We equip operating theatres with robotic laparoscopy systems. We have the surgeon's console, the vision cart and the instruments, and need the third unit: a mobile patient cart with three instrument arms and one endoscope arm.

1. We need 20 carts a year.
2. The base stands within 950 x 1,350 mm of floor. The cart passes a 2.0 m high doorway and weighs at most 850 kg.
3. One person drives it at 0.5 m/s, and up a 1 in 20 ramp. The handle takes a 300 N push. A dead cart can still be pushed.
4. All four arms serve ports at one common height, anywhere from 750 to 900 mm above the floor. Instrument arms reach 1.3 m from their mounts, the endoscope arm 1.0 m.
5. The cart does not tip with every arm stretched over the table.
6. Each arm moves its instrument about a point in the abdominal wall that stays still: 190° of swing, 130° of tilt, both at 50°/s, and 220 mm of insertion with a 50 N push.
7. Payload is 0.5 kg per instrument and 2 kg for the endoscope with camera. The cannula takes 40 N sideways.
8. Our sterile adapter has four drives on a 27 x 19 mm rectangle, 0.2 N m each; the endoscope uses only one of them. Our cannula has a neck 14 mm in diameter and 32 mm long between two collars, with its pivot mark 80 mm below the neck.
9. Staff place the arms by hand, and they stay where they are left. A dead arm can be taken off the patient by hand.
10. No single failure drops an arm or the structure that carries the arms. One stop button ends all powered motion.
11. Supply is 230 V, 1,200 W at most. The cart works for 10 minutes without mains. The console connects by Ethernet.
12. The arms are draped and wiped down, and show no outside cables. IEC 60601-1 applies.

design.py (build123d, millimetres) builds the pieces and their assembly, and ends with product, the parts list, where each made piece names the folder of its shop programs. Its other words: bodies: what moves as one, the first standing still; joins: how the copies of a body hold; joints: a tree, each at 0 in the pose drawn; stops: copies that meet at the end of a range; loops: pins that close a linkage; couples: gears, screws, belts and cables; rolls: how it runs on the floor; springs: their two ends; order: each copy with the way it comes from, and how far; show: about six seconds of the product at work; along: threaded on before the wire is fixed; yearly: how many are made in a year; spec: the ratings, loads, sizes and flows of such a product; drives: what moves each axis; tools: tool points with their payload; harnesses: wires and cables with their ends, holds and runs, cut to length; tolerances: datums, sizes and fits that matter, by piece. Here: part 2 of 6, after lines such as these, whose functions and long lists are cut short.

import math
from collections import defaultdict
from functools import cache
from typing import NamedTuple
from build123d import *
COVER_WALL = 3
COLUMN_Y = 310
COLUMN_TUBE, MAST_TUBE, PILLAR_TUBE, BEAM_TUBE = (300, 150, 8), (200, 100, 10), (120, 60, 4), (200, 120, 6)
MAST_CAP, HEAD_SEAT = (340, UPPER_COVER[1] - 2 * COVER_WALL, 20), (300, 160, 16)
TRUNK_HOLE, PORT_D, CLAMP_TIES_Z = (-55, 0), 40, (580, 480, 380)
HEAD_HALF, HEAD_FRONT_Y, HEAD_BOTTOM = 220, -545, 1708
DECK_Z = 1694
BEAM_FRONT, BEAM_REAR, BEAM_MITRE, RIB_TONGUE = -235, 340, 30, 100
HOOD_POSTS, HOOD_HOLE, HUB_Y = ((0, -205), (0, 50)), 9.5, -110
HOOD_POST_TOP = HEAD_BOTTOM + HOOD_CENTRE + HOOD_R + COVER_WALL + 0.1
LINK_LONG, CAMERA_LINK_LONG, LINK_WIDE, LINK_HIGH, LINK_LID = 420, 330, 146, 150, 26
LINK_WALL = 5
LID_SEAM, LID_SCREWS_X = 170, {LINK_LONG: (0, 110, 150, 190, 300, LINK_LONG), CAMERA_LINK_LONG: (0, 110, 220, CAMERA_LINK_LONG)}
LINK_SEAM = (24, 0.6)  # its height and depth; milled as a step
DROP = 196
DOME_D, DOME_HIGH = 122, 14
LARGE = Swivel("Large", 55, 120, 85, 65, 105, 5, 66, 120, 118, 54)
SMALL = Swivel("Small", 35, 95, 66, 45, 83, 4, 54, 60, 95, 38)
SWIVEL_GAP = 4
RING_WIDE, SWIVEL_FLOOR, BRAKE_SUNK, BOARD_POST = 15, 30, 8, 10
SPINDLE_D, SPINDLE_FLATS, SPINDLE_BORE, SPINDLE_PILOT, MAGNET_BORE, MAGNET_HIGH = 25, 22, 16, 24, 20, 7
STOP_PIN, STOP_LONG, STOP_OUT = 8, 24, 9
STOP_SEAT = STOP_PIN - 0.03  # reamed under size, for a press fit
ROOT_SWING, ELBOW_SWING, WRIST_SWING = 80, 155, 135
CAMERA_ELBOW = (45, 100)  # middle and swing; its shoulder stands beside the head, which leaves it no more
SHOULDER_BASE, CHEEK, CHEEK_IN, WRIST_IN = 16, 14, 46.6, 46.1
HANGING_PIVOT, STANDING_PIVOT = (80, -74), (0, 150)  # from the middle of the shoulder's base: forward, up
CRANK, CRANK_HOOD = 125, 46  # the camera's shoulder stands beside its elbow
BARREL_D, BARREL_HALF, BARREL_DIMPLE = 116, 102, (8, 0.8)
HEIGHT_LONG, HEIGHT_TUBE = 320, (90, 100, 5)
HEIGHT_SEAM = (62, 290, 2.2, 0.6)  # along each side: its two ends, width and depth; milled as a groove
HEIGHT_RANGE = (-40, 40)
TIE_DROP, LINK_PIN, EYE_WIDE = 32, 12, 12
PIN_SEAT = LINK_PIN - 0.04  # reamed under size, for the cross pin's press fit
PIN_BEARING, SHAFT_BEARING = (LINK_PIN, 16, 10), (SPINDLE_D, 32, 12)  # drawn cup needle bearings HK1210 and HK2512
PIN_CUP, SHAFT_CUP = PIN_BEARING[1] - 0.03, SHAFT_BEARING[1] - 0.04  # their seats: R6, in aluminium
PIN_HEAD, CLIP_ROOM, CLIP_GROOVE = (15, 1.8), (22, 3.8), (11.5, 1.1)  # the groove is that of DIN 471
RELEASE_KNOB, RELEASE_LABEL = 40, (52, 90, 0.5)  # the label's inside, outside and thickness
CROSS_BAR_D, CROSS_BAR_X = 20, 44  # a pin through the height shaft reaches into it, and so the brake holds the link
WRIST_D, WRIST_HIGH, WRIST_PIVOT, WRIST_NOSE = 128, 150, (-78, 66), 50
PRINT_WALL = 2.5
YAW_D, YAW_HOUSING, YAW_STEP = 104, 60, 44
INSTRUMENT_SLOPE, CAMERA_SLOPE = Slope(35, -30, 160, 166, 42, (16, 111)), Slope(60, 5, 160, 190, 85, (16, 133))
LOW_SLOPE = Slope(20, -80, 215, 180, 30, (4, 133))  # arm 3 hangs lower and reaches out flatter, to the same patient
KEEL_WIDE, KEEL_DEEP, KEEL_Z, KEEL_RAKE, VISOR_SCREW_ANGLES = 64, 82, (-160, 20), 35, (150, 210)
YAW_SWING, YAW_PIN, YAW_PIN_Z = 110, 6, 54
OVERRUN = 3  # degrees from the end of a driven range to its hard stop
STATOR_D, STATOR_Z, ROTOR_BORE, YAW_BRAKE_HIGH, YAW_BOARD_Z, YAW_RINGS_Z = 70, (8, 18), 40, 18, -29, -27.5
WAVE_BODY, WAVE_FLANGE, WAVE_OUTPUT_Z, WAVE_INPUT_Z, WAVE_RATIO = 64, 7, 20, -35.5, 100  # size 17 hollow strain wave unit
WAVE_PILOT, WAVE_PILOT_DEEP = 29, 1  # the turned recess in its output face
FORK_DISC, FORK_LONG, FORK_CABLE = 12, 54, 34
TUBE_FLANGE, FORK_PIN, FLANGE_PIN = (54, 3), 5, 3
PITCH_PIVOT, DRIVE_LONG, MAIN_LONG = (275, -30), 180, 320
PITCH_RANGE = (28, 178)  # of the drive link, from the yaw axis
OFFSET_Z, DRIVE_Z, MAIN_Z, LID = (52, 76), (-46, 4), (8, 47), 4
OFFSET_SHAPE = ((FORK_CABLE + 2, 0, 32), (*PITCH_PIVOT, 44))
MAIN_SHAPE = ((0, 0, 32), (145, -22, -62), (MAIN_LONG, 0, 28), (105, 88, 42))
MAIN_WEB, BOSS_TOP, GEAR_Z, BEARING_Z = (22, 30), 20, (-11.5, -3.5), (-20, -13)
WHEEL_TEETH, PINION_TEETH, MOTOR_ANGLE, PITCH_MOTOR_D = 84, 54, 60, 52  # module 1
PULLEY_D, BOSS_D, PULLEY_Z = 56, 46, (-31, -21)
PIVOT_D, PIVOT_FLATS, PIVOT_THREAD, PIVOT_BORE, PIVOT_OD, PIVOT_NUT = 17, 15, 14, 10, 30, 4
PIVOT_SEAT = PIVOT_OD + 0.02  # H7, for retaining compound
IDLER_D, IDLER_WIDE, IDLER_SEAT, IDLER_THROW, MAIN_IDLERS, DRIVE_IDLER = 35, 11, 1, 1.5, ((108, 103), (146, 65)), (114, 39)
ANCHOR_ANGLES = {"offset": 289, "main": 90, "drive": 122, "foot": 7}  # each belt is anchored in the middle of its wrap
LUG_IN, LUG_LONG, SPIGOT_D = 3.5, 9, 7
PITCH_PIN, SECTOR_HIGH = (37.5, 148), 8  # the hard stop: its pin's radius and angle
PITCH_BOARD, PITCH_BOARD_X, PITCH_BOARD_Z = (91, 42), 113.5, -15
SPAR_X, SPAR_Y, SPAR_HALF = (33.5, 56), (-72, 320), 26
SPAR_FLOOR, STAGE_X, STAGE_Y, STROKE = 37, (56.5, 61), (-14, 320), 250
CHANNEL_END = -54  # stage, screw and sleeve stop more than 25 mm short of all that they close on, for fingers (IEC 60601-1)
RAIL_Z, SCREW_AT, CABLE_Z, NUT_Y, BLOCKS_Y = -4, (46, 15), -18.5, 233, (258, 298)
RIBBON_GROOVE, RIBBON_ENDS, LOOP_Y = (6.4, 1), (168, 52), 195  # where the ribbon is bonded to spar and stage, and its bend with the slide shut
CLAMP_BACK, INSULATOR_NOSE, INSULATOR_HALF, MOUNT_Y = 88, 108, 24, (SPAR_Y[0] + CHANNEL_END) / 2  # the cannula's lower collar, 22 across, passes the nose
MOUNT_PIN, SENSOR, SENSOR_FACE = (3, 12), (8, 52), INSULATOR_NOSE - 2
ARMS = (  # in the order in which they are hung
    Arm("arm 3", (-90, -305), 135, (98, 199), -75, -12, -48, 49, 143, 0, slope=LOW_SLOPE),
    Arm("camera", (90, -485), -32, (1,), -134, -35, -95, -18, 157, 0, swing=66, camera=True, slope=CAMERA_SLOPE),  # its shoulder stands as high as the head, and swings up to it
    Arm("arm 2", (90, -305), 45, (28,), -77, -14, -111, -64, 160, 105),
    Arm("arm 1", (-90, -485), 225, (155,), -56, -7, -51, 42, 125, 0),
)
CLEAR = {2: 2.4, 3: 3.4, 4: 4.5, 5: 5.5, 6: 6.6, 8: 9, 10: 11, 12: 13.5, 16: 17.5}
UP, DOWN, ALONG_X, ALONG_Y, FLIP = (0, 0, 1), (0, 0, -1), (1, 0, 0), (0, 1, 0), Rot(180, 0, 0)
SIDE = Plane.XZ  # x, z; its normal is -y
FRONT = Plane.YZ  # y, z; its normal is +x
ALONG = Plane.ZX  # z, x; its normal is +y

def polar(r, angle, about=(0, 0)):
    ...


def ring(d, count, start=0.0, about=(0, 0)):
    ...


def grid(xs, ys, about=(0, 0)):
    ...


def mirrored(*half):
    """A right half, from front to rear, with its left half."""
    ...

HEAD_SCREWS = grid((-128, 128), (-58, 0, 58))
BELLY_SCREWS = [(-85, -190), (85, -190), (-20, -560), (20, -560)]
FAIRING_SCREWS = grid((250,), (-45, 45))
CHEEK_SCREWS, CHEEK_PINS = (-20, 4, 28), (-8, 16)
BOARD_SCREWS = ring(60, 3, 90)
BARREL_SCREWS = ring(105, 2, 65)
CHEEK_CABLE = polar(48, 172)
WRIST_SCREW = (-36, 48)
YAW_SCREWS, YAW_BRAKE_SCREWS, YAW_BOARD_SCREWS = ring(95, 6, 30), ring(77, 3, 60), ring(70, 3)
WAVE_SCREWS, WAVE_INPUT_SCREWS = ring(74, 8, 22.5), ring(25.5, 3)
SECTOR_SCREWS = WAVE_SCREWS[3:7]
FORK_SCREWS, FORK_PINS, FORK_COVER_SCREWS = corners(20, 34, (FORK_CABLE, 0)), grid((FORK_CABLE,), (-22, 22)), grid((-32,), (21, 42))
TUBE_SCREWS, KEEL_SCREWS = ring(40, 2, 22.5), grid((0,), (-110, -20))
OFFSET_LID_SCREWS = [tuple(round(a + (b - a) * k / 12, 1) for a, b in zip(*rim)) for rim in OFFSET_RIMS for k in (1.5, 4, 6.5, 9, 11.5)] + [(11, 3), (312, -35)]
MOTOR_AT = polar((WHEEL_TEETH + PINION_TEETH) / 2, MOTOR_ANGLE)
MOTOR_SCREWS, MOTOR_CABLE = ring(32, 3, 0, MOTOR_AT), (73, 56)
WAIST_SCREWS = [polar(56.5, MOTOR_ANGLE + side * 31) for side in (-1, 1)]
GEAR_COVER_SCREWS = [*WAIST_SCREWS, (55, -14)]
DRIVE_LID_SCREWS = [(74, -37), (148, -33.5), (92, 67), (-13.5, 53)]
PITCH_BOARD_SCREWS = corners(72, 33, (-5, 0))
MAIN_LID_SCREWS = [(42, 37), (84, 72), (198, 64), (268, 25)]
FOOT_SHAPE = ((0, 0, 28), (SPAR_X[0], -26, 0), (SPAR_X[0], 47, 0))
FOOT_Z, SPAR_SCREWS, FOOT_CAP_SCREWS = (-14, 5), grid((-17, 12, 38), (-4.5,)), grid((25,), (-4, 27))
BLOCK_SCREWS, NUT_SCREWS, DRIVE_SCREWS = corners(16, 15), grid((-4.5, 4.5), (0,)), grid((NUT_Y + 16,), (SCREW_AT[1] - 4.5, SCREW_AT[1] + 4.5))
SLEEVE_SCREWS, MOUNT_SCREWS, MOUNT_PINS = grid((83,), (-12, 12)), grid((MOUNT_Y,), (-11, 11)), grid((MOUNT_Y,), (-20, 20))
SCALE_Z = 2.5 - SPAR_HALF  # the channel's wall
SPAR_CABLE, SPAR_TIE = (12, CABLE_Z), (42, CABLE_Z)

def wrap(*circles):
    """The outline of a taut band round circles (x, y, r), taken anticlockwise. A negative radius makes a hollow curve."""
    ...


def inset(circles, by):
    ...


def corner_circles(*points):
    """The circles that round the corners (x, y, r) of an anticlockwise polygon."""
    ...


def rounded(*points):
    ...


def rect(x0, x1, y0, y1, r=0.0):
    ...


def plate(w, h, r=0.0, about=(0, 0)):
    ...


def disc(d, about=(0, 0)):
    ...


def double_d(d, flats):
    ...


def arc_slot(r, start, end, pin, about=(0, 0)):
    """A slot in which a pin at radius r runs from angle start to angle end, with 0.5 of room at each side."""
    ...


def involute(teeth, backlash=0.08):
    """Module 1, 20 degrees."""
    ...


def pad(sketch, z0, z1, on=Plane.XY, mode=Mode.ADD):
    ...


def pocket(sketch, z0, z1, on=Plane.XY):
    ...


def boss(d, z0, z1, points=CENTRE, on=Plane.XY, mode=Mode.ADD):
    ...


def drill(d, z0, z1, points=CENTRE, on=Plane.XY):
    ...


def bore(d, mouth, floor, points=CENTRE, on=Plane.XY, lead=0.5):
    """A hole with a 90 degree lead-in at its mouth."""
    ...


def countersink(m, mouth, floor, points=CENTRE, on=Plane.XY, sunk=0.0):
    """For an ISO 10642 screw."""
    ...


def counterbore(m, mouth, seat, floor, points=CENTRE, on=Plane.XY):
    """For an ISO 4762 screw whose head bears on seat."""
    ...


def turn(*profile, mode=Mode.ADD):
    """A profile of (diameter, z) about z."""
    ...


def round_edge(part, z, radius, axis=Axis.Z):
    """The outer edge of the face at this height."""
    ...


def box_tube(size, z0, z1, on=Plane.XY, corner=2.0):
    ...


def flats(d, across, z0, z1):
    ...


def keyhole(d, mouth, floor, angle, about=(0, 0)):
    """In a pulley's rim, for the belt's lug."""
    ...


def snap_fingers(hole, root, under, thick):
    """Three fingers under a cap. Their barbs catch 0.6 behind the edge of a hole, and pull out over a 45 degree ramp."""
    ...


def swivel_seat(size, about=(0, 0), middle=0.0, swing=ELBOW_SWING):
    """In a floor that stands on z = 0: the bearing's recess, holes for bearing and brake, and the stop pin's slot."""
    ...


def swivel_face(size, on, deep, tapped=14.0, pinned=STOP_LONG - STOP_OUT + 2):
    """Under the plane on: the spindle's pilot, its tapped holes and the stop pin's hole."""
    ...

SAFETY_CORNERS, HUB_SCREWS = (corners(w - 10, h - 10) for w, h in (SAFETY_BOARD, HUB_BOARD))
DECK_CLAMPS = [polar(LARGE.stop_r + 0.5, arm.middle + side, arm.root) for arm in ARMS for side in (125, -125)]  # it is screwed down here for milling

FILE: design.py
@cache
def make_deck():
    neck = HEAD_BOTTOM - DECK_Z
    with BuildPart() as deck:
        pad(rounded(*mirrored((165, -577, 88), (165, -230, 40), (112, -110, 20))), neck, SWIVEL_FLOOR)
        boss(LINK_WIDE, 0, neck, [arm.root for arm in ARMS])
        for arm in ARMS:
            swivel_seat(LARGE, arm.root, arm.middle, arm.swing)
        drill(4, neck, SWIVEL_FLOOR - 3, BELLY_SCREWS)
        drill(CLEAR[5], 0, SWIVEL_FLOOR, DECK_CLAMPS)
    return deck.part


BEAM_Z = DECK_Z + SWIVEL_FLOOR
BEAM_TOP = BEAM_Z + BEAM_TUBE[1]
BEAM_PORTS = ((TRUNK_HOLE[0], COLUMN_Y), (TRUNK_HOLE[0], HUB_Y + 110))


@cache
def make_head_beam():
    h = BEAM_TUBE[1]
    with BuildPart() as beam:
        box_tube(BEAM_TUBE, -BEAM_FRONT, -BEAM_REAR - h, SIDE)
        split(bisect_by=Plane((0, BEAM_REAR, 0), z_dir=(0, *polar(1, BEAM_MITRE))), keep=Keep.BOTTOM)
        drill(PORT_D, 0, -h, BEAM_PORTS[:1])
        drill(PORT_D, 0, h, BEAM_PORTS[1:])
        drill(3, 0, h, [(x, y + HUB_Y) for x, y in HUB_SCREWS])
    return beam.part


@cache
def make_head_rib():
    """Between the roots' brakes; its tongue is welded to the beam's floor and roof."""
    _, h, wall = BEAM_TUBE
    with BuildPart() as rib:
        pad(rounded((-555, 0), (BEAM_FRONT, 0), (BEAM_FRONT, h), (-330, h, 60), (-555, 35, 10)), 0, 12)
        pad(rect(BEAM_FRONT, BEAM_FRONT + RIB_TONGUE, wall + 0.3, h - wall - 0.3), 0, 12)
    return rib.part


@cache
def make_head_seat():
    w, d, thick = HEAD_SEAT
    with BuildPart() as seat:
        pad(plate(w, d, 10), 0, thick)
        drill(PORT_D + 6, 0, thick, [TRUNK_HOLE])
        drill(CLEAR[12], 0, thick, HEAD_SCREWS)
    return seat.part


@cache
def make_hood_post():
    """The hood lies on its shoulder; the screw is tightened on its neck, and spares the plastic."""
    top = HOOD_POST_TOP - BEAM_TOP
    shoulder, neck = top - COVER_WALL - 0.2, HOOD_HOLE - 0.5
    with BuildPart() as post:
        turn((0, 0), (15, 0), (16, 0.5), (16, shoulder - 0.5), (15, shoulder), (neck, shoulder), (neck, top), (0, top))
        drill(6, top, top - 16)
    return post.part


# Setup links: x from the root to the elbow, the floor's underside on z = 0

TUB_HIGH = LINK_HIGH - LINK_LID
LID_ROOF, ELBOW_HATCH, WRIST_HATCH = 7, 92, 80  # each joint's board is reached under its cap


def link_shape(long):
    return (0, 0, LINK_WIDE / 2), (long, 0, LINK_WIDE / 2)


def lid_screws(long):
    r = LINK_WIDE / 2 - 7
    return [(-r, 0), *grid(LID_SCREWS_X[long], (-r, r)), (long + r, 0)]


def link_room(long):
    """Inside the walls, with a boss left at each lid screw."""
    with BuildSketch() as room:
        add(wrap(*inset(link_shape(long), LINK_WALL)))
        with Locations(*lid_screws(long)):
            Circle(6, mode=Mode.SUBTRACT)
        fillet(room.vertices().filter_by(lambda v: 5.9 < min(math.dist((v.X, v.Y), p) for p in lid_screws(long)) < 6.1 and LINK_WIDE / 2 - LINK_WALL - 0.1 < math.hypot(v.X - min(max(v.X, 0), long), v.Y)), 10.5)
    return room.face()


def setup_link(long, standing):
    with BuildPart() as link:
        pad(wrap(*inset(link_shape(long), LINK_SEAM[1])), 0, LINK_SEAM[0])
        pad(wrap(*link_shape(long)), LINK_SEAM[0], TUB_HIGH)
        round_edge(link, 0, 3)
        pocket(link_room(long), SWIVEL_FLOOR, TUB_HIGH)
        pocket(rect(80, long - 85, -56, 56, 20), 10, SWIVEL_FLOOR)
        drill(5, TUB_HIGH, TUB_HIGH - 15, lid_screws(long))
        swivel_seat(LARGE, (long, 0), *(CAMERA_ELBOW if standing else ()))
        if standing:
            swivel_face(LARGE, Plane((0, 0, 0), (1, 0, 0), (0, 0, -1)), SWIVEL_FLOOR)
        else:
            pocket(disc(112), 10, SWIVEL_FLOOR)
            drill(4, 0, 10, FAIRING_SCREWS)
    return link.part


@cache
def make_setup_link():
    return setup_link(LINK_LONG, False)


@cache
def make_camera_link():
    """It is turned over, so that the shoulder stands on it."""
    return setup_link(CAMERA_LINK_LONG, True)


def link_lid(long, hollow):
    """The top of a link, thinned from this x to the elbow."""
    with BuildPart() as lid:
        pad(wrap(*link_shape(long)), 0, LINK_LID)
        round_edge(lid, LINK_LID, 3)
        pocket(link_room(long), 0, LINK_LID - 18)
        pocket(rect(hollow, long + 55, -55, 55, 54), 0, LINK_LID - LID_ROOF)
        counterbore(5, LINK_LID, LINK_LID - 6, 0, lid_screws(long))
        bore(ELBOW_HATCH, LINK_LID, 0, [(long, 0)])
    return lid.part


@cache
def make_root_block():
    """The link hangs by it, so that the lid comes off on the cart."""
    with BuildPart() as block:
        add(link_lid(LINK_LONG, LID_SEAM + 10))
        split(bisect_by=FRONT.offset(LID_SEAM - 0.2), keep=Keep.BOTTOM)
        swivel_face(LARGE, Plane.XY.offset(LINK_LID), LINK_LID, LINK_LID, LINK_LID)
        drill(CLEAR[5], 0, LINK_LID, ring(LARGE.inner_circle, 8, 22.5))  # for the drop post
    return block.part


@cache
def make_link_lid():
    """It opens the elbow's brake and the link's wires."""
    with BuildPart() as lid:
        add(link_lid(LINK_LONG, LID_SEAM + 10))
        split(bisect_by=FRONT.offset(LID_SEAM + 0.2))
    return lid.part


@cache
def make_camera_link_lid():
    return link_lid(CAMERA_LINK_LONG, -55)


@cache
def make_elbow_cap():
    with BuildPart() as cap:
        boss(DOME_D, 0, DOME_HIGH)
        round_edge(cap, DOME_HIGH, DOME_HIGH - 2)
        drill(98, 0, DOME_HIGH - PRINT_WALL)
        snap_fingers(ELBOW_HATCH, DOME_HIGH - PRINT_WALL, -LID_ROOF, PRINT_WALL)
        skirt = disc(ELBOW_HATCH - 0.3) - disc(ELBOW_HATCH - 6.3)  # it takes a knock, and spares the fingers
        pad(skirt - [Rot(0, 0, 120 * k) * rect(20, ELBOW_HATCH, -11.5, 11.5) for k in range(3)], 1 - LID_ROOF, DOME_HIGH - PRINT_WALL)
    return cap.part


@cache
def make_drop_post():
    with BuildPart() as drop:
        boss(100, 0, DROP)
        pad(wrap((0, 0, 50), (LARGE.stop_r - 2, 0, 9)), DROP - 16, DROP)
        swivel_face(LARGE, Plane.XY.offset(DROP), DROP)
        drill(5, 0, 15, ring(LARGE.inner_circle, 8, 22.5))
    return drop.part


@cache
def make_drop_fairing():
    """Under the first link of arm 3, round the drop post."""

    def form(by):
        with BuildPart() as body:
            r = LINK_WIDE / 2 + 3.5 - by
            pad(wrap((130, -r, 0), (LINK_LONG, 0, r), (130, r, 0)), 1, -DROP - 1)
            pad(rounded((185 + 1.4 * by, 0.5), (330 + 1.4 * by, -DROP + 8), (330 + 1.4 * by, -DROP - by), (600, -DROP - by), (600, 0.5)), -100, 100, SIDE, Mode.INTERSECT)
        return body.part

    with BuildPart() as fairing:
        add(form(0))
        add(form(PRINT_WALL), mode=Mode.SUBTRACT)
        pocket(plate(1200, 200), 0, 5)
        with BuildPart(mode=Mode.PRIVATE) as posts:
            pad(rect(241, 259, -75, 75), 0, -5)
            boss(12, 0, -DROP, FAIRING_SCREWS)
            add(form(1), mode=Mode.INTERSECT)
        add(posts.part)
        counterbore(4, -DROP, -5, 0, FAIRING_SCREWS)
    return fairing.part


def spindle(size):
    """It stands on the driven link's face; the brake's hub sits on its flats."""
    seat = SWIVEL_GAP + SWIVEL_FLOOR + size.brake_high + 2
    top, flange, pilot = seat + MAGNET_HIGH, size.inner_circle + 2.6 * size.screw, SPINDLE_PILOT - 0.04
    with BuildPart() as part:
        turn((SPINDLE_BORE + 2, -4), (pilot - 1, -4), (pilot, -3.5), (pilot, 0), (flange, 0), (flange, SWIVEL_GAP), (size.bore - 0.02, SWIVEL_GAP), (size.bore - 0.02, 11.5), (size.bore - 1.02, 12),
             (SPINDLE_D - 0.02, 12), (SPINDLE_D - 0.02, seat - 0.5), (SPINDLE_D - 1.02, seat), (MAGNET_BORE - 0.04, seat), (MAGNET_BORE - 0.04, top - 0.4), (MAGNET_BORE - 0.84, top), (SPINDLE_BORE + 1, top), (SPINDLE_BORE, top - 0.5), (SPINDLE_BORE, -3))
        flats(SPINDLE_D, SPINDLE_FLATS - 0.04, SWIVEL_GAP + SWIVEL_FLOOR + 6, seat)
        drill(CLEAR[size.screw], 0, SWIVEL_GAP, ring(size.inner_circle, 8))
    return part.part


@cache
def make_large_spindle():
    return spindle(LARGE)


@cache
def make_small_spindle():
    return spindle(SMALL)


# Shoulder: the cheeks are drawn flat, about the height link's pivot

CHEEK_OUT = CHEEK_IN + CHEEK


BASE_SCREWS, BASE_PINS = (grid(xs, (-CHEEK_IN - CHEEK / 2, CHEEK_IN + CHEEK / 2)) for xs in (CHEEK_SCREWS, CHEEK_PINS))
CHEEK_PIN, CHEEK_PIN_DEEP = 5, 10  # two in each cheek bring the bearings into line
CRANK_SHAPE = ((0, 0, LINK_WIDE / 2), (0, CRANK, LINK_WIDE / 2))


def shoulder_base(outline, aside):
    with BuildPart() as base:
        pad(outline, 0, -SHOULDER_BASE)
        round_edge(base, -SHOULDER_BASE, 4)
        swivel_face(LARGE, Plane.XY, SHOULDER_BASE, SHOULDER_BASE)
        counterbore(6, 0, -7, -SHOULDER_BASE, [(x, y - aside) for x, y in BASE_SCREWS])
        bore(CHEEK_PIN - 0.02, -SHOULDER_BASE, CHEEK_PIN_DEEP - SHOULDER_BASE, [(x, y - aside) for x, y in BASE_PINS], lead=0.3)
    return base.part


@cache
def make_shoulder_base():
    return shoulder_base(disc(LINK_WIDE), 0)


@cache
def make_camera_crank():
    return shoulder_base(wrap(*((x, -y, r) for x, y, r in CRANK_SHAPE)), CRANK)


def cheek_screw(pivot):
    """Where the cover is screwed to a cheek."""
    return -pivot[0], -pivot[1] + math.copysign(50, pivot[1])


def cheek(pivot):
    x, r, way = -pivot[0], BARREL_D / 2, math.copysign(1, pivot[1])
    seat = -pivot[1] + way * SHOULDER_BASE
    with BuildPart() as part:
        boss(BARREL_D, 0, CHEEK)
        pad(rect(x - 30, 0, -40, seat) if way < 0 else rect(x - 30, x + 34, seat, 0), 0, CHEEK)
        fillet(part.edges().filter_by(Axis.Z).filter_by(lambda e: abs(math.hypot(e.center().X, e.center().Y) - r) < 0.01 and e.center().Y < -20), 12)
        for ends in ((0, CHEEK), (CHEEK, 0)):
            bore(SHAFT_CUP, *ends)
            bore(PIN_CUP, *ends, [(0, -TIE_DROP)])
            bore(13, *ends, [CHEEK_CABLE])
        drill(4, 0, CHEEK, [*ring(SMALL.outer_circle, 4, 45), cheek_screw(pivot)])
        drill(3, 0, CHEEK, [*BOARD_SCREWS, *BARREL_SCREWS])
        drill(6, seat, seat + way * 16, [(CHEEK / 2, x + at) for at in CHEEK_SCREWS], ALONG)
        bore(CHEEK_PIN + 0.01, seat, seat + way * 8, [(CHEEK / 2, x + at) for at in CHEEK_PINS], ALONG, 0.3)
    return part.part


@cache
def make_shoulder_cheek():
    return cheek(HANGING_PIVOT)


@cache
def make_camera_cheek():
    return cheek(STANDING_PIVOT)


@cache
def make_shoulder_cover():
    z = HANGING_PIVOT[1]
    bottom, screw = z - BARREL_D / 2, [(0, z + cheek_screw(HANGING_PIVOT)[1])]
    with BuildPart() as cover:
        boss(LINK_WIDE, -SHOULDER_BASE - 0.5, bottom)
        round_edge(cover, bottom, 14)
        with BuildPart(mode=Mode.SUBTRACT) as room:
            boss(LINK_WIDE - 2 * PRINT_WALL, 0, bottom + PRINT_WALL)
            round_edge(room, bottom + PRINT_WALL, 14 - PRINT_WALL)
            for side in (-1, 1):
                drill(12, side * CHEEK_OUT, side * LINK_WIDE, screw, SIDE)
        pocket(rect(18, 100, -CHEEK_OUT - 0.5, CHEEK_OUT + 0.5), 0, bottom)
        drill(BARREL_D + 1.5, -100, 100, [HANGING_PIVOT], SIDE)
        for side in (-1, 1):
            counterbore(4, side * LINK_WIDE, side * (CHEEK_OUT + 5), side * CHEEK_OUT, screw, SIDE)
    return cover.part


@cache
def make_camera_neck():
    """It stands round the cheeks; its low hood covers the cable on the crank."""
    z = STANDING_PIVOT[1]
    top, screw = z - BARREL_D / 2 - 4, [(0, z + cheek_screw(STANDING_PIVOT)[1])]

    def form(by):
        with BuildPart() as body:
            pad(wrap(*inset([(x, y - CRANK, r) for x, y, r in CRANK_SHAPE], by + 1)), SHOULDER_BASE + 0.5 - by, CRANK_HOOD - by)
            round_edge(body, CRANK_HOOD - by, 8 - by)
            boss(LINK_WIDE - 2 * by, SHOULDER_BASE + 0.5 - by, top - by)
            round_edge(body, top - by, 8 - by)
        return body.part

    with BuildPart() as neck:
        add(form(0))
        with BuildPart(mode=Mode.SUBTRACT):
            add(form(PRINT_WALL))
            for side in (-1, 1):
                drill(12, side * CHEEK_OUT, side * (LINK_WIDE / 2 + 1), screw, SIDE)
        pocket(rect(-34, 38, -CHEEK_OUT - 0.5, CHEEK_OUT + 0.5) + rect(-58, 0, 20, 38, 6), top - 12, top)
        pocket(rect(-34, 100, -CHEEK_IN, CHEEK_IN), SHOULDER_BASE + 5, top)
        for side in (-1, 1):
            counterbore(4, side * (LINK_WIDE / 2 + 1), side * (CHEEK_OUT + 5), side * CHEEK_OUT, screw, SIDE)
    return neck.part


@cache
def make_barrel_cap():
    high = BARREL_HALF - CHEEK_OUT
    with BuildPart() as cap:
        boss(BARREL_D, 0, high)
        round_edge(cap, high, 8)
        with BuildPart(mode=Mode.SUBTRACT) as room:
            boss(BARREL_D - 2 * PRINT_WALL, 0, high - PRINT_WALL)
            round_edge(room, high - PRINT_WALL, 8 - PRINT_WALL)
            drill(8.6, 0, high, ring(105, 2))
        counterbore(3, high, 6, 0, ring(105, 2))
        drill(BARREL_DIMPLE[0], high - BARREL_DIMPLE[1], high)
    return cap.part


@cache
def make_brake_cap():
    """The height brake's hand release lies flush in its middle, and a label round it."""
    high, (inside, outside, thick) = BARREL_HALF - CHEEK_OUT, RELEASE_LABEL
    with BuildPart() as cap:
        add(make_barrel_cap())
        bore(RELEASE_KNOB + 1, high, 0)
        pocket(disc(outside + 0.4) - disc(inside - 0.4), high - thick, high)
    return cap.part


HEIGHT_REAR = ((HEIGHT_LONG, 60, 0), (22, 60, 0), (-31, -12, 14), (-31, -40, 12), (-6, -60, 0), (HEIGHT_LONG, -60, 0))


@cache
def make_height_link():
    """x from the shoulder's pivot to the wrist's. The slot round the tie bar's pin ends its travel."""
    w = HEIGHT_TUBE[0]
    with BuildPart() as link:
        box_tube(HEIGHT_TUBE, -40, HEIGHT_LONG + 30, FRONT, 1.6)
        rear = corner_circles(*HEIGHT_REAR)[1:-1]
        front = [(HEIGHT_LONG - 30, -60, 0), (HEIGHT_LONG - 36, -23.5, -6), (HEIGHT_LONG, 0, 17.5), (HEIGHT_LONG - 14, 60, 0)]  # the throat clears the wrist's lower pin
        pad(wrap(*rear, *front), -w, w, SIDE, Mode.INTERSECT)
        pocket(arc_slot(TIE_DROP, -90 - HEIGHT_RANGE[1], -90 - HEIGHT_RANGE[0], LINK_PIN), -w, w, SIDE)
        drill(SPINDLE_D, -w, w, on=SIDE)
        drill(CROSS_BAR_D, -w, w, [(CROSS_BAR_X, 0)], SIDE)
        drill(LINK_PIN, -w, w, [(HEIGHT_LONG, 0)], SIDE)
        x0, x1, wide, deep = HEIGHT_SEAM
        for side in (-1, 1):
            pocket(wrap((x0, 0, wide / 2), (x1, 0, wide / 2)), side * w / 2, side * (w / 2 - deep), SIDE)
    return link.part


@cache
def make_barrel_hood():
    """It turns with the height link, and closes the barrel between the cheeks."""
    w, h, wall = HEIGHT_TUBE
    d, sector = BARREL_D - 4, rounded((0, 0), polar(90, 60), polar(90, 120))
    with BuildPart() as hood:
        pad(disc(d) & sector, -w / 2, w / 2, SIDE)
        pocket(disc(d - 2 * PRINT_WALL), wall - w / 2, w / 2 - wall, SIDE)
        pocket(wrap(*corner_circles(*HEIGHT_REAR)) & rect(-60, 60, -60, h / 2), -w, w, SIDE)
    return hood.part


HEIGHT_SHAFT_D, HEIGHT_SHAFT_Z = SPINDLE_D - 0.02, (-CHEEK_OUT - 1.4 - MAGNET_HIGH, CHEEK_OUT + SMALL.brake_high - 4)


def height_shaft_blank(stock=0.0):
    """With so much a side for grinding."""
    (low, top), end, d = HEIGHT_SHAFT_Z, CHEEK_OUT + 1.4, HEIGHT_SHAFT_D
    with BuildPart() as blank:
        turn((0, low), (MAGNET_BORE - 0.84, low), (MAGNET_BORE - 0.04, low + 0.4), (MAGNET_BORE - 0.04, -end), (d - 1.6, -end), (d + 2 * stock, 0.8 + stock - end), (d + 2 * stock, top - 0.8 - stock), (d - 1.6, top), (0, top))
    return blank.part


@cache
def make_height_shaft():
    """z runs toward the brake, whose hub sits on the flats. The needles run on its two hardened and ground journals."""
    top, d = HEIGHT_SHAFT_Z[1], HEIGHT_SHAFT_D
    with BuildPart() as shaft:
        add(height_shaft_blank())
        flats(SPINDLE_D, SPINDLE_FLATS - 0.04, CHEEK_OUT + 6, top)
        drill(PIN_SEAT, -d, d, on=FRONT)
    return shaft.part


@cache
def make_cross_bar():
    d, half = CROSS_BAR_D - 0.06, HEIGHT_TUBE[0] / 2
    with BuildPart() as bar:
        turn((0, -half), (d - 1, -half), (d, 0.5 - half), (d, half - 0.5), (d - 1, half), (0, half))
        drill(LINK_PIN + 0.05, -d, d, on=FRONT)
    return bar.part


TIE_HALF = HEIGHT_TUBE[0] / 2 - HEIGHT_TUBE[2] - 1.2
SPACER_LONG = 18.5  # three of them and two eyes fill the link's width
SPRING_Y = (SPACER_LONG + EYE_WIDE) / 2 + 0.1


@cache
def make_tie_bar():
    """The gas springs pass through its window."""
    eye = SPRING_Y + EYE_WIDE / 2 + 0.15
    with BuildPart() as bar:
        pad(rect(-10, HEIGHT_LONG + 10, -TIE_HALF, TIE_HALF), -10, 10)
        pocket(rect(16, HEIGHT_LONG - 14, 10 - TIE_HALF, TIE_HALF - 10, 8) + rect(-11, 30, -eye, eye), -10, 10)
        for side in (-1, 1):
            bore(LINK_PIN, side * TIE_HALF, 0, grid((0, HEIGHT_LONG), (0,)), SIDE)
    return bar.part


@cache
def make_eye_spacer():
    """It waits on a slave pin, which the link's pin drives out."""
    half = SPACER_LONG / 2
    with BuildPart() as spacer:
        turn((LINK_PIN + 0.2, -half), (18, -half), (18, half), (LINK_PIN + 0.2, half))
    return spacer.part


WRIST_OUT = WRIST_IN + CHEEK
EAR_FLOOR, CHEEK_CUP = WRIST_OUT - CLIP_ROOM[1], CHEEK_IN + (CHEEK + PIN_BEARING[2]) / 2  # the outer ends of the pins' bearings
WRIST_GRIP, SHOULDER_GRIP = 2 * EAR_FLOOR + 0.4, CHEEK_CUP + CHEEK_OUT + 0.4


@cache
def make_wrist_yoke():
    x, z = WRIST_PIVOT
    d = WRIST_D - 2 * PRINT_WALL - 1
    with BuildPart() as yoke:
        boss(d, 0, SWIVEL_FLOOR)
        for side in (-1, 1):
            pad(rect(x - 18, 0, *sorted((side * WRIST_IN, side * WRIST_OUT))), 0, SWIVEL_FLOOR)
            pad(rect(x - 18, -28, *sorted((side * WRIST_IN, side * WRIST_OUT))), SWIVEL_FLOOR, z + 16)
        for side in (-1, 1):
            drill(4, side * WRIST_OUT, side * WRIST_IN, [WRIST_SCREW], SIDE)
            drill(CLIP_ROOM[0], side * WRIST_OUT, side * EAR_FLOOR, [(x, z), (x, z - TIE_DROP)], SIDE)
            bore(PIN_CUP, side * EAR_FLOOR, side * WRIST_IN, [(x, z), (x, z - TIE_DROP)], SIDE, 0.3)
        fillet(yoke.edges().filter_by(Axis.Z).filter_by(lambda e: abs(abs(e.center().Y) - WRIST_IN) < 0.01 and abs(math.hypot(e.center().X, e.center().Y) - d / 2) < 0.01), 10.5)
        swivel_seat(SMALL, swing=WRIST_SWING)
    return yoke.part


@cache
def make_wrist_cover():
    x = WRIST_PIVOT[0]

    def form(by):
        with BuildPart() as body:
            boss(WRIST_D - 2 * by, -by, WRIST_HIGH - by)
            round_edge(body, WRIST_HIGH - by, 10 - by)
            with BuildPart() as nose:
                half = WRIST_OUT + 0.1 + PRINT_WALL - by
                pad(rounded((x - WRIST_NOSE + by, -by), (0, -by), (0, 126 - by), (x - WRIST_NOSE + by, 126 - by, 12 - by)), -half, half, SIDE)
                fillet(nose.edges().filter_by(lambda e: abs(abs(e.center().Y) - half) < 0.01 and e.center().X < -1 and e.center().Z > 1), 4 - by)
        return body.part

    with BuildPart() as cover:
        add(form(0))
        add(form(PRINT_WALL), mode=Mode.SUBTRACT)
        pocket(rect(x - WRIST_NOSE - 5, -WRIST_D / 2 - 1, -WRIST_IN - 0.3, WRIST_IN + 0.3), 0, 132)
        drill(WRIST_HATCH, WRIST_HIGH - 10, WRIST_HIGH)
        drill(CLEAR[4], -WRIST_D, WRIST_D, [WRIST_SCREW], SIDE)
    return cover.part


KEY_SEAT = 11.5


@cache
def make_wrist_cap():
    """Its button opens the arm's setup brakes, so that a hand can lead the arm."""
    with BuildPart() as cap:
        crown = [Edge.make_line((0, 0, 0), (50, 0, 0)), Edge.make_three_point_arc((50, 0, 0), (46.5, 0, 6), (40, 0, 9)), Edge.make_three_point_arc((40, 0, 9), (20, 0, 11.3), (0, 0, 12)), Edge.make_line((0, 0, 12), (0, 0, 0))]
        revolve(Face(Wire(crown)), Axis.Z)
        drill(84, 0, 5.5)
        snap_fingers(WRIST_HATCH, 5.5, -PRINT_WALL, 1.5)
        drill(26, 0, KEY_SEAT - PRINT_WALL)
        drill(12.2, 0, KEY_SEAT)  # 12 mm panel button
        drill(16, KEY_SEAT, 13)
    return cap.part


# Yaw unit


def bracket_top(slope):
    """The bracket's level top as a plane: its origin on the wrist's axis, x forward."""
    return Plane(Pos(0, 0, -slope.long) * Rot(0, -90 - slope.angle, 0) * Pos(-slope.meets, 0, 0))


def visor_seats(slope):
    """A plane for each of the visor's screws: its origin on the yaw axis, its normal outward."""
    return [Plane((0, 0, -slope.visor - 16), UP, (*polar(1, angle), 0)) for angle in VISOR_SCREW_ANGLES]


def bare_bracket(slope):
    top, (below, deep) = bracket_top(slope), slope.cable
    with BuildPart() as bracket:
        boss(YAW_D, -slope.rear, 0)
        pocket(plate(600, 400), 0, 200, top)
        bore(86, 0, -75)
        drill(22, -75, -deep, [(below, 0)])
        swivel_face(SMALL, top, 50, 12)
        drill(4, 0, -13, YAW_SCREWS)
    return bracket.part


def yaw_bracket(slope):
    with BuildPart() as bracket:
        add(bare_bracket(slope))
        drill(4, YAW_D, 41, KEEL_SCREWS, FRONT)
        for seat in visor_seats(slope):
            drill(3, YAW_D, 42, on=seat)
    return bracket.part


@cache
def make_yaw_bracket():
    return yaw_bracket(INSTRUMENT_SLOPE)


@cache
def make_camera_yaw_bracket():
    return yaw_bracket(CAMERA_SLOPE)


@cache
def make_low_yaw_bracket():
    return yaw_bracket(LOW_SLOPE)


VISOR_SEAT, KEEL_SEAT = YAW_D / 2 + 4, YAW_D / 2 + 4


def visor(slope):
    start, end = -165, -slope.visor
    with BuildPart() as part:
        boss(YAW_D + 16, start, end)
        round_edge(part, end, 6)
        drill(YAW_D + 0.2, start, end)
        pocket(plate(600, 400), -1, 200, bracket_top(slope))
        pocket(plate(600, 400), -36, -400, bracket_top(slope))
        pocket(rect(-6, 100, -100, 100), start, end)
        for seat in visor_seats(slope):
            counterbore(3, YAW_D, VISOR_SEAT, 0, on=seat)
    return part.part


@cache
def make_visor():
    return visor(INSTRUMENT_SLOPE)


@cache
def make_camera_visor():
    return visor(CAMERA_SLOPE)


@cache
def make_low_visor():
    return visor(LOW_SLOPE)


@cache
def make_keel_cover():
    """Under the yaw bracket."""
    (z0, z1), root = KEEL_Z, 38

    def form(by):
        with BuildPart() as body:
            rake = (KEEL_DEEP - by - root) * math.tan(math.radians(KEEL_RAKE))
            pad(rounded((root, z0 + 1.2 * by), (KEEL_DEEP - by, z0 + 1.2 * by + rake), (KEEL_DEEP - by, z1 - by), (root, z1 - by)), by - KEEL_WIDE / 2, KEEL_WIDE / 2 - by, SIDE)
            fillet(body.edges().filter_by(lambda e: e.center().X > root + 1), 6 - by)
        return body.part

    with BuildPart() as keel:
        add(form(0))
        add(form(PRINT_WALL), mode=Mode.SUBTRACT)
        boss(13, root, KEEL_DEEP - 1, KEEL_SCREWS, FRONT)
        drill(YAW_D + 0.2, z0 - 1, z1 + 1)
        counterbore(4, KEEL_DEEP, KEEL_SEAT, 0, KEEL_SCREWS, FRONT)
    return keel.part


YAW_INPUT = YAW_HOUSING + WAVE_INPUT_Z


@cache
def make_yaw_housing():
    stator, seat = STATOR_D + 0.05, YAW_HOUSING - 30
    with BuildPart() as housing:
        turn((stator + 1, 0), (85.86, 0), (85.86, -3), (stator + 1, -3))
        turn((stator, 0), (YAW_D, 0), (YAW_D, YAW_STEP), (86, YAW_STEP), (86, YAW_HOUSING), (WAVE_BODY + 1, YAW_HOUSING), (WAVE_BODY, YAW_HOUSING - 0.5), (WAVE_BODY, seat), (STATOR_D - 2.5, seat), (STATOR_D - 2.5, STATOR_Z[1]), (stator, STATOR_Z[1]))
        drill(CLEAR[4], 0, YAW_STEP, YAW_SCREWS)
        drill(3, YAW_HOUSING, YAW_HOUSING - 9.5, WAVE_SCREWS)
        drill(3, -3, 6.5, YAW_BRAKE_SCREWS)
        drill(YAW_PIN - 0.03, -20, -YAW_D, [(0, YAW_PIN_Z)], FRONT)
    return housing.part


@cache
def make_rotor_shaft():
    """A cup on the reducer's input; it carries the rotor, the brake's hub and the encoder ring."""
    d, rotor, end = ROTOR_BORE - 0.03, STATOR_Z[1] + 2, YAW_RINGS_Z
    with BuildPart() as shaft:
        turn((33, end), (d - 1, end), (d, end + 0.5), (d, rotor), (44, rotor), (44, YAW_INPUT + 3), (32.04, YAW_INPUT + 3), (32.04, YAW_INPUT), (19, YAW_INPUT), (19, YAW_INPUT - 4), (33, YAW_INPUT - 4))
        flats(ROTOR_BORE, 38, end, -3)
        drill(CLEAR[3], YAW_INPUT - 4, YAW_INPUT, WAVE_INPUT_SCREWS)
    return shaft.part


YAW_OUTPUT = YAW_HOUSING + WAVE_OUTPUT_Z


@cache
def make_cable_tube():
    """It stands on the reducer's output and centres the fork, keeps the cable off the fast shaft, and brings the joint's angle back to the board."""
    end, face, (d, thick) = YAW_RINGS_Z, YAW_OUTPUT, TUBE_FLANGE
    pilot, nose = WAVE_PILOT - PILOT_PLAY, YAW_OUTPUT - WAVE_PILOT_DEEP + 0.2
    with BuildPart() as tube:
        turn((14, end), (PIVOT_D - 0.8, end), (PIVOT_D - 0.04, end + 0.4), (PIVOT_D - 0.04, end + 5), (17.8, end + 5), (17.8, nose), (pilot - 0.4, nose), (pilot, nose + 0.2), (pilot, face), (d - 0.04, face),
             (d - 0.04, face + thick - 0.3), (d - 0.64, face + thick), (16, face + thick), (13, face + thick - 1.5), (13, end + 0.5))
        drill(CLEAR[3], face, face + thick, ring(40, 8))
        countersink(3, face + thick, face, TUBE_SCREWS, sunk=0.2)
    return tube.part


FORK_SIDE = Plane((0, 0, 0), (0, 0, 1), (0, -1, 0))  # the linkage's frame in the fork: x along the yaw axis, z toward the offset link

@cache
def make_fork():
    """A lug inside its skirt meets the yaw housing's pin."""
    skirt, lug, end = YAW_STEP + 1 - YAW_OUTPUT, YAW_PIN_Z - YAW_PIN / 2 - 0.5 - YAW_OUTPUT, 180 - YAW_SWING - OVERRUN
    with BuildPart() as fork:
        boss(YAW_D + 4, skirt, FORK_DISC)
        pocket(rect(-60, 60, -60, -OFFSET_Z[0]), 3, FORK_DISC)
        drill(YAW_D - 1, skirt, lug)
        pocket(disc(87.2) + arc_slot(46.5, end, 360 - end, 9), lug, 0)
        drill(5, 0, FORK_DISC, [polar(47.5, side * 135) for side in (-1, 1)])  # a key reaches the yaw housing's screws through these
        pad(rect(-29, 29, -OFFSET_Z[0], -27, 4), FORK_DISC, FORK_LONG)
        drill(TUBE_FLANGE[0], 0, TUBE_FLANGE[1])
        bore(16, FORK_DISC, 0, lead=1)
        counterbore(3, FORK_DISC, 8, 0, ring(40, 8))
        for side in (-1, 1):
            drill(3, side * 29, side * 19, FORK_COVER_SCREWS, FRONT)
        bore(FORK_PIN - 0.02, OFFSET_Z[0], OFFSET_Z[0] - 10, FORK_PINS, FORK_SIDE, 0.3)
        drill(5, OFFSET_Z[0], OFFSET_Z[0] - 15, FORK_SCREWS, FORK_SIDE)
        drill(13, OFFSET_Z[0], 20, [(FORK_CABLE, 0)], FORK_SIDE)
    return fork.part


@cache
def make_fork_cover():
    """Its cheeks reach over the fork's block."""
    half = 29.1 + PRINT_WALL
    with BuildPart() as cover:
        pad(rounded((-half, -37), (half, -37), (half, 30, 12), (-half, 30, 12)), FORK_DISC, FORK_LONG - 4)
        fillet(cover.edges().group_by(Axis.Z)[-1].filter_by(lambda e: e.center().Y > -36), 2)
        pocket(rect(PRINT_WALL - half, half - PRINT_WALL, -40, -26.7), FORK_DISC, FORK_LONG)
        pocket(rect(PRINT_WALL - half, half - PRINT_WALL, -40, 30 - PRINT_WALL, 9.5), FORK_DISC, FORK_LONG - 4 - PRINT_WALL)
        drill(CLEAR[3], -half, half, FORK_COVER_SCREWS, FRONT)
    return cover.part


# Linkage


def lid(shape, z0, z1, screws, m=3):
    """A lid with a rounded edge, on the face at z0."""
    with BuildPart() as part:
        pad(wrap(*inset(shape, 0.5)), z0, z1)
        round_edge(part, z1, abs(z1 - z0) - 1)
        countersink(m, z1, z0, screws)
    return part.part


def tub_room(shape, wall, screws, r=4.2):
    """Inside a link's wall, with a boss left at each lid screw."""
    with BuildSketch() as room:
        add(wrap(*inset(shape, wall)))
        with Locations(*screws):
            Circle(r, mode=Mode.SUBTRACT)
        rim = wrap(*inset(shape, wall)).outer_wire()
        fillet(room.vertices().filter_by(lambda v: abs(min(math.dist((v.X, v.Y), p) for p in screws) - r) < 0.01 and rim.distance_to(v) < 0.01), 4.2)
    return room.face()


PITCH_FLANGE = ring(40, 8, ANCHOR_ANGLES["offset"])
PITCH_DOWEL = (20, 67.5)  # radius and angle in the pitch tube's flange
ELBOW_CIRCLE, ELBOW_SLOT = 32, 5  # half the angle of the slots in the elbow shaft's flange
MAIN_PILOT, PILOT_PLAY, OFFSET_FLOOR = 20, 0.02, OFFSET_Z[0] + 6
PIN_POSITION, PILOT_POSITION = 0.02, 0.025  # tolerance zones of dowel hole and pilot


@cache
def make_offset_link():
    z0, z1 = OFFSET_Z
    with BuildPart() as link:
        pad(wrap(*OFFSET_SHAPE), z0, z1)
        round_edge(link, z0, 3)
        pocket(tub_room(OFFSET_SHAPE, 4, OFFSET_LID_SCREWS, 4.5), OFFSET_FLOOR, z1)
        drill(4, z1, z1 - 12, OFFSET_LID_SCREWS)
        bore(FORK_PIN + 0.01, z0, OFFSET_FLOOR, FORK_PINS, lead=0.3)
        drill(FLANGE_PIN - 0.02, z0, OFFSET_FLOOR, [polar(PITCH_DOWEL[0], PITCH_DOWEL[1] + ANCHOR_ANGLES["offset"], PITCH_PIVOT)])
        drill(CLEAR[5], z0, z1, FORK_SCREWS)
        bore(13, OFFSET_FLOOR, z0, [(FORK_CABLE, 0)])
        boss(16, z0 + 1, z0 + STOP_LONG - STOP_OUT, [polar(*PITCH_PIN, PITCH_PIVOT)])
        bore(STOP_SEAT, z0, z1, [polar(*PITCH_PIN, PITCH_PIVOT)], lead=0.3)
        bore(WAVE_PILOT, OFFSET_FLOOR, z0, [PITCH_PIVOT])
        drill(CLEAR[3], z0, z1, [(x + PITCH_PIVOT[0], y + PITCH_PIVOT[1]) for x, y in PITCH_FLANGE])
    return link.part


@cache
def make_offset_link_lid():
    """It closes the link to a box, which carries the yaw torque."""
    return lid(OFFSET_SHAPE, OFFSET_Z[1], OFFSET_Z[1] + LID, OFFSET_LID_SCREWS, 4)


def pivot_shaft(flange, shoulders, nut):
    """A hollow shaft: its flange (diameter, bottom, top), the shoulders under it (diameter, bottom), and the nut's seat at its end. One that carries a pulley has flats."""
    (d, z0, z1), thread, end = flange, nut + 1.5, nut - PIVOT_NUT - 1
    steps = [(PIVOT_D + 0.01, thread + 0.5), *shoulders]  # k5 under the bearings
    stairs = [(step, z) for (step, low), high in zip(steps, [z for _, z in shoulders] + [z0]) for z in (low, high)]
    with BuildPart() as shaft:
        turn((PIVOT_BORE + 0.8, end), (PIVOT_THREAD - 1.2, end), (PIVOT_THREAD, end + 0.6), (PIVOT_THREAD, thread), (PIVOT_D - 0.99, thread), *stairs,
             (d, z0), (d, z1), (PIVOT_BORE + 4, z1), (PIVOT_BORE, z1 - 2), (PIVOT_BORE, end + 0.4))
        if nut == PULLEY_Z[0]:
            flats(PIVOT_D, PIVOT_FLATS - 0.04, thread, BEARING_Z[0] + 0.5)
    return shaft.part


@cache
def make_pitch_tube():
    """It holds the first pulley still, through the reducer's bore. Its pilot passes the offset link, and centres it in the reducer's output."""
    flange, pilot, nose = (48, OFFSET_FLOOR, OFFSET_FLOOR + 3), WAVE_PILOT - PILOT_PLAY, OFFSET_Z[0] - WAVE_PILOT_DEEP + 0.2
    with BuildPart() as tube:
        add(pivot_shaft(flange, [(18.5, BEARING_Z[1])], PULLEY_Z[0]))
        turn((18, nose), (pilot - 0.4, nose), (pilot, nose + 0.2), (pilot, OFFSET_FLOOR), (18, OFFSET_FLOOR))
        drill(FLANGE_PIN + 0.01, *flange[1:], [polar(*PITCH_DOWEL)])
        drill(CLEAR[3], *flange[1:], ring(40, 8))
    return tube.part


MAIN_FLANGE = (42, MAIN_WEB[1], MAIN_WEB[1] + 3)


@cache
def make_elbow_shaft():
    """Its flange is a clamp hub. The slots give 3 degrees each way, which take up what tensioning the belt turns its pulley; the eight screws then hold 55 N m."""
    with BuildPart() as shaft:
        add(pivot_shaft(MAIN_FLANGE, [(MAIN_PILOT - PILOT_PLAY, BOSS_TOP)], PULLEY_Z[0]))
        for angle in range(0, 360, 45):
            pocket(arc_slot(ELBOW_CIRCLE / 2, angle - ELBOW_SLOT, angle + ELBOW_SLOT, CLEAR[4] - 1), *MAIN_FLANGE[1:])
    return shaft.part


@cache
def make_slide_shaft():
    with BuildPart() as shaft:
        add(pivot_shaft(MAIN_FLANGE, [(MAIN_PILOT - PILOT_PLAY, BOSS_TOP)], BEARING_Z[0]))
        drill(CLEAR[4], *MAIN_FLANGE[1:], ring(32, 4))
    return shaft.part


@cache
def make_bearing_spacer():
    """Between the inner rings, so that the nut's force does not pass through the balls."""
    with BuildPart() as spacer:
        turn((PIVOT_D + 0.25, BEARING_Z[1]), (20, BEARING_Z[1]), (20, BOSS_TOP - 7), (PIVOT_D + 0.25, BOSS_TOP - 7))
    return spacer.part


def pulley_boss(at, bottom, anchor):
    """A pulley for the second belt, with a seat for a bearing at each end of its bore."""
    boss(BOSS_D, bottom, BOSS_TOP, [at])
    drill(PIVOT_OD - 3, BEARING_Z[0], BOSS_TOP, [at])
    bore(PIVOT_SEAT, BOSS_TOP, BOSS_TOP - 7, [at], lead=0.3)
    bore(PIVOT_SEAT, *BEARING_Z, [at], lead=0.3)
    keyhole(BOSS_D, BOSS_TOP, BOSS_TOP - LUG_LONG, anchor, at)


DRIVE_SHAPE = ((0, 0, 50), (DRIVE_LONG, 0, 35), (*MOTOR_AT, 36))
WAVE_SEAT = OFFSET_Z[0] - WAVE_OUTPUT_Z


def gear_case(by=0.0):
    with BuildSketch() as case:
        Circle(WHEEL_TEETH / 2 + 2.5 + by)
        with Locations(MOTOR_AT):
            Circle(PINION_TEETH / 2 + 2.5 + by)
        fillet(case.vertices().filter_by(lambda v: abs(math.dist((v.X, v.Y), MOTOR_AT) - PINION_TEETH / 2 - 2.5 - by) + abs(math.hypot(v.X, v.Y) - WHEEL_TEETH / 2 - 2.5 - by) < 0.01), 2)
    return case.face()


@cache
def make_drive_link():
    z0, z1 = DRIVE_Z
    far, ledge = (DRIVE_LONG, 0), BEARING_Z[1]
    with BuildPart() as link:
        pad(wrap(*DRIVE_SHAPE), z0, z1)
        round_edge(link, z1, 3)
        pocket(tub_room(DRIVE_SHAPE, 3.5, DRIVE_LID_SCREWS), z0, ledge)
        pocket(gear_case(), ledge, z1 - 6)
        pocket(plate(56, 46, 8, (PITCH_BOARD_X - 5, 0)), ledge, z1 - 6)
        boss(7, ledge, PITCH_BOARD_Z, [(x + PITCH_BOARD_X, y) for x, y in PITCH_BOARD_SCREWS])
        boss(38, ledge, BEARING_Z[0], [far])
        boss(18, ledge, BEARING_Z[0], [DRIVE_IDLER])
        boss(84, z1, WAVE_SEAT)
        pulley_boss(far, z1, ANCHOR_ANGLES["drive"])
        bore(WAVE_BODY, WAVE_SEAT, z1 - 6)
        bore(22, z1, z1 - 6, [MOTOR_AT])  # the motor's pilot
        countersink(3, z1 - 6, z1, MOTOR_SCREWS)
        drill(10, ledge, z1, [MOTOR_CABLE])
        drill(3, WAVE_SEAT, WAVE_SEAT - 9.5, WAVE_SCREWS)
        drill(3, ledge, z1, WAIST_SCREWS)
        drill(3, ledge, ledge + 8, GEAR_COVER_SCREWS[2:])
        drill(3, z0, z0 + 8.5, DRIVE_LID_SCREWS)
        drill(3, PITCH_BOARD_Z, PITCH_BOARD_Z + 9, [(x + PITCH_BOARD_X, y) for x, y in PITCH_BOARD_SCREWS])
        drill(4, BEARING_Z[0], BEARING_Z[0] + 17, [(DRIVE_IDLER[0] + IDLER_THROW, DRIVE_IDLER[1])])
        drill(SPIGOT_D, BEARING_Z[0], BEARING_Z[0] + 3.5, [(DRIVE_IDLER[0] + IDLER_THROW, DRIVE_IDLER[1])])
    return link.part


@cache
def make_drive_link_lid():
    return lid(DRIVE_SHAPE, DRIVE_Z[0], DRIVE_Z[0] - LID, DRIVE_LID_SCREWS)


@cache
def make_gear_cover():
    """It shuts the greased spur stage, and steadies the pitch tube."""
    with BuildPart() as cover:
        pad(wrap((0, 0, 45.5), (*GEAR_COVER_SCREWS[2], 6), (*MOTOR_AT, 31.5)) - disc(13, DRIVE_LID_SCREWS[3]), *BEARING_Z)
        bore(PIVOT_SEAT, *BEARING_Z, lead=0.3)
        countersink(3, *BEARING_Z, GEAR_COVER_SCREWS)
    return cover.part


@cache
def make_stop_sector():
    """On the reducer's flange; its ends meet the offset link's pin."""
    r, at = PITCH_PIN
    room = OVERRUN + math.degrees(math.asin(STOP_PIN / 2 / r))
    first, last = at - PITCH_RANGE[0] + room, at - PITCH_RANGE[1] - room + 360
    with BuildPart() as sector:
        pad((disc(2 * r + 10) - disc(2 * r - 10)) & rounded((0, 0), *(polar(80, first + (last - first) * k / 4) for k in range(5))), 0, SECTOR_HIGH)
        drill(CLEAR[3], 0, SECTOR_HIGH, SECTOR_SCREWS)
    return sector.part


@cache
def make_barrel_cover():
    z0, z1 = DRIVE_Z[1], OFFSET_Z[0] - 0.8
    shape = ((0, 0, 46), (*MOTOR_CABLE, 10), (*MOTOR_AT, PITCH_MOTOR_D / 2 + 3))
    with BuildPart() as cover:
        pad(wrap(*shape), z0, z1)
        round_edge(cover, z1, 3)
        pocket(wrap(*inset(shape, PRINT_WALL)), z0, z1 - 2)
        drill(84.5, z0, z1)
        boss(9, z0, z1 - 1, WAIST_SCREWS)
        counterbore(3, z1, z0 + 4, z0, WAIST_SCREWS)
    return cover.part


@cache
def make_pitch_wheel():
    with BuildPart() as wheel:
        pad(involute(WHEEL_TEETH), *GEAR_Z)
        boss(38, GEAR_Z[1], GEAR_Z[1] + 2.5)
        bore(32.03, GEAR_Z[1] + 2.5, GEAR_Z[1], lead=0.3)
        drill(19, *GEAR_Z)
        drill(32, GEAR_Z[0], GEAR_Z[1] - 4)
        drill(CLEAR[3], *GEAR_Z, WAVE_INPUT_SCREWS)
        drill(12, *GEAR_Z, ring(56, 6))
    return wheel.part


@cache
def make_pitch_pinion():
    with BuildPart() as pinion:
        pad(involute(PINION_TEETH), *GEAR_Z)
        pocket(disc(8.02) & rect(-5, 3.52, -5, 5), *GEAR_Z)
        drill(10, *GEAR_Z, ring(30, 4, 45))
    return pinion.part


@cache
def make_belt_pulley():
    with BuildPart() as pulley:
        boss(PULLEY_D, *PULLEY_Z)
        boss(21, PULLEY_Z[1], BEARING_Z[0])
        pocket(double_d(PIVOT_D + 0.03, PIVOT_FLATS), PULLEY_Z[0], BEARING_Z[0])
        keyhole(PULLEY_D, PULLEY_Z[0], PULLEY_Z[0] + LUG_LONG, 0)
    return pulley.part


IDLER_TOP = IDLER_SEAT + IDLER_WIDE


def eccentric_blank():
    with BuildPart() as blank:
        turn((0, -3), (11, -3), (11, 0), (18, 0), (18, IDLER_SEAT), (15.01, IDLER_SEAT), (15.01, IDLER_TOP - 0.3), (14.41, IDLER_TOP), (0, IDLER_TOP))
    return blank.part


@cache
def make_eccentric():
    """It carries an idler. A pin spanner turns it about its spigot, which tensions the belt."""
    with BuildPart() as part:
        add(eccentric_blank())
        pocket(disc(12) - disc(SPIGOT_D - 0.03, (IDLER_THROW, 0)), -3, 0)
        countersink(4, IDLER_TOP, -3, [(IDLER_THROW, 0)])
        drill(2, IDLER_TOP, IDLER_TOP - 4, grid((-4.2,), (-3.4, 3.4)))
    return part.part


@cache
def make_main_link():
    z0, z1 = MAIN_Z
    pivots, room, spigots = grid((0, MAIN_LONG), (0,)), wrap(*inset(MAIN_SHAPE, 3.5)), [(x + IDLER_THROW, y) for x, y in MAIN_IDLERS]
    with BuildPart() as link:
        pad(wrap(*MAIN_SHAPE), z0, z1)
        pocket(room, z0, MAIN_WEB[0])
        pocket(room, MAIN_WEB[1], z1)
        boss(8, z0, z1, MAIN_LID_SCREWS)
        bore(MAIN_PILOT, *MAIN_WEB[::-1], pivots)
        drill(4, *MAIN_WEB, [*ring(ELBOW_CIRCLE, 8, ANCHOR_ANGLES["main"]), *ring(32, 4, 45, pivots[1])])
        boss(12, MAIN_WEB[1], MAIN_WEB[1] + 5, spigots)
        drill(4, MAIN_WEB[0], MAIN_WEB[1] + 5, spigots)
        drill(SPIGOT_D, MAIN_WEB[0], MAIN_WEB[0] + 3.5, spigots)
        drill(3, z0, z0 + 8.5, MAIN_LID_SCREWS)
        drill(3, z1, z1 - 8.5, MAIN_LID_SCREWS)
    return link.part


@cache
def make_main_link_lid():
    return lid(MAIN_SHAPE, MAIN_Z[1], MAIN_Z[1] + LID, MAIN_LID_SCREWS)


@cache
def make_belt_cover():
    """It is open round the pulleys, and slides off sideways."""
    z0, z1, r = MAIN_Z[0] - PRINT_WALL, MAIN_Z[0], BOSS_D / 2 + 1
    with BuildPart() as cover:
        pad(wrap(*inset(MAIN_SHAPE, 0.5)) & rect(0, MAIN_LONG, -80, 150), z0, z1)
        pocket(rect(-80, r, -80, r, r) + rect(MAIN_LONG - r, MAIN_LONG + 80, -80, r, r), z0, z1)
        countersink(3, z0, z1, MAIN_LID_SCREWS)
    return cover.part


# Slide; on FRONT, points are (y, z) and heights are x


@cache
def make_slide_foot():
    with BuildPart() as foot:
        pad(wrap(*FOOT_SHAPE), *FOOT_Z)
        boss(38, FOOT_Z[0], BEARING_Z[0])
        pulley_boss((0, 0), FOOT_Z[1], ANCHOR_ANGLES["foot"])
        drill(5, SPAR_X[0], SPAR_X[0] - 12, SPAR_SCREWS, FRONT)
        drill(3, FOOT_Z[0], FOOT_Z[0] + 9, FOOT_CAP_SCREWS)
    return foot.part


@cache
def make_foot_cap():
    z0, z1 = FOOT_Z[0], -42
    with BuildPart() as cap:
        pad(wrap(*FOOT_SHAPE) & rect(-50, SPAR_X[0] - 0.3, -50, 50), z0, z1)
        fillet(cap.edges().group_by(Axis.Z)[0].filter_by(lambda e: e.center().X < SPAR_X[0] - 1), 6)
        pocket(wrap((0, 0, 24), (22, 12, 8.5)), z0, z1 + PRINT_WALL + 1)
        pocket(rect(20, 40, 5, 19), z0, -SPAR_HALF + 1)
        boss(8, z0, z1 + 3, FOOT_CAP_SCREWS)
        counterbore(3, z1, z0 - 4, z0, FOOT_CAP_SCREWS)
    return cap.part


@cache
def make_spar():
    (x0, x1), (wide, deep) = SPAR_X, RIBBON_GROOVE
    with BuildPart() as spar:
        pad(rect(*SPAR_Y, -SPAR_HALF, SPAR_HALF, 3), x0, x1, FRONT)
        pocket(rect(CHANNEL_END, SPAR_Y[1] + 10, SCALE_Z, -SCALE_Z, 5), SPAR_FLOOR, x1, FRONT)
        pocket(rect(SPAR_TIE[0] + 10, SPAR_Y[1] + 10, CABLE_Z - wide / 2, CABLE_Z + wide / 2, 3.1), SPAR_FLOOR - deep, SPAR_FLOOR, FRONT)  # the ribbon rolls off in it
        pocket(rect(MOUNT_Y - 4.5, CHANNEL_END + 8, -4.5, 4.5, 4.2), x1 - 12, x1, FRONT)  # for the cannula sensor's tail and lead
        countersink(3, x0, SPAR_FLOOR, [(y + at, z + RAIL_Z) for at in BLOCKS_Y for y, z in BLOCK_SCREWS], FRONT, sunk=0.5)
        countersink(3, x0, SPAR_FLOOR, [(y + NUT_Y, SCREW_AT[1]) for y, _ in NUT_SCREWS], FRONT)
        countersink(5, SPAR_FLOOR, x0, SPAR_SCREWS, FRONT)
        counterbore(5, x0, x0 + 5.5, x1, MOUNT_SCREWS, FRONT)
        bore(MOUNT_PIN[0] - 0.02, x1, x1 - MOUNT_PIN[1] / 2, MOUNT_PINS, FRONT, 0.3)
        bore(8, x0, SPAR_FLOOR, [SPAR_CABLE], FRONT)
        drill(2.5, x0, SPAR_FLOOR, grid((0,), (-3, 3), SPAR_TIE), FRONT)  # for a cable tie
    return spar.part
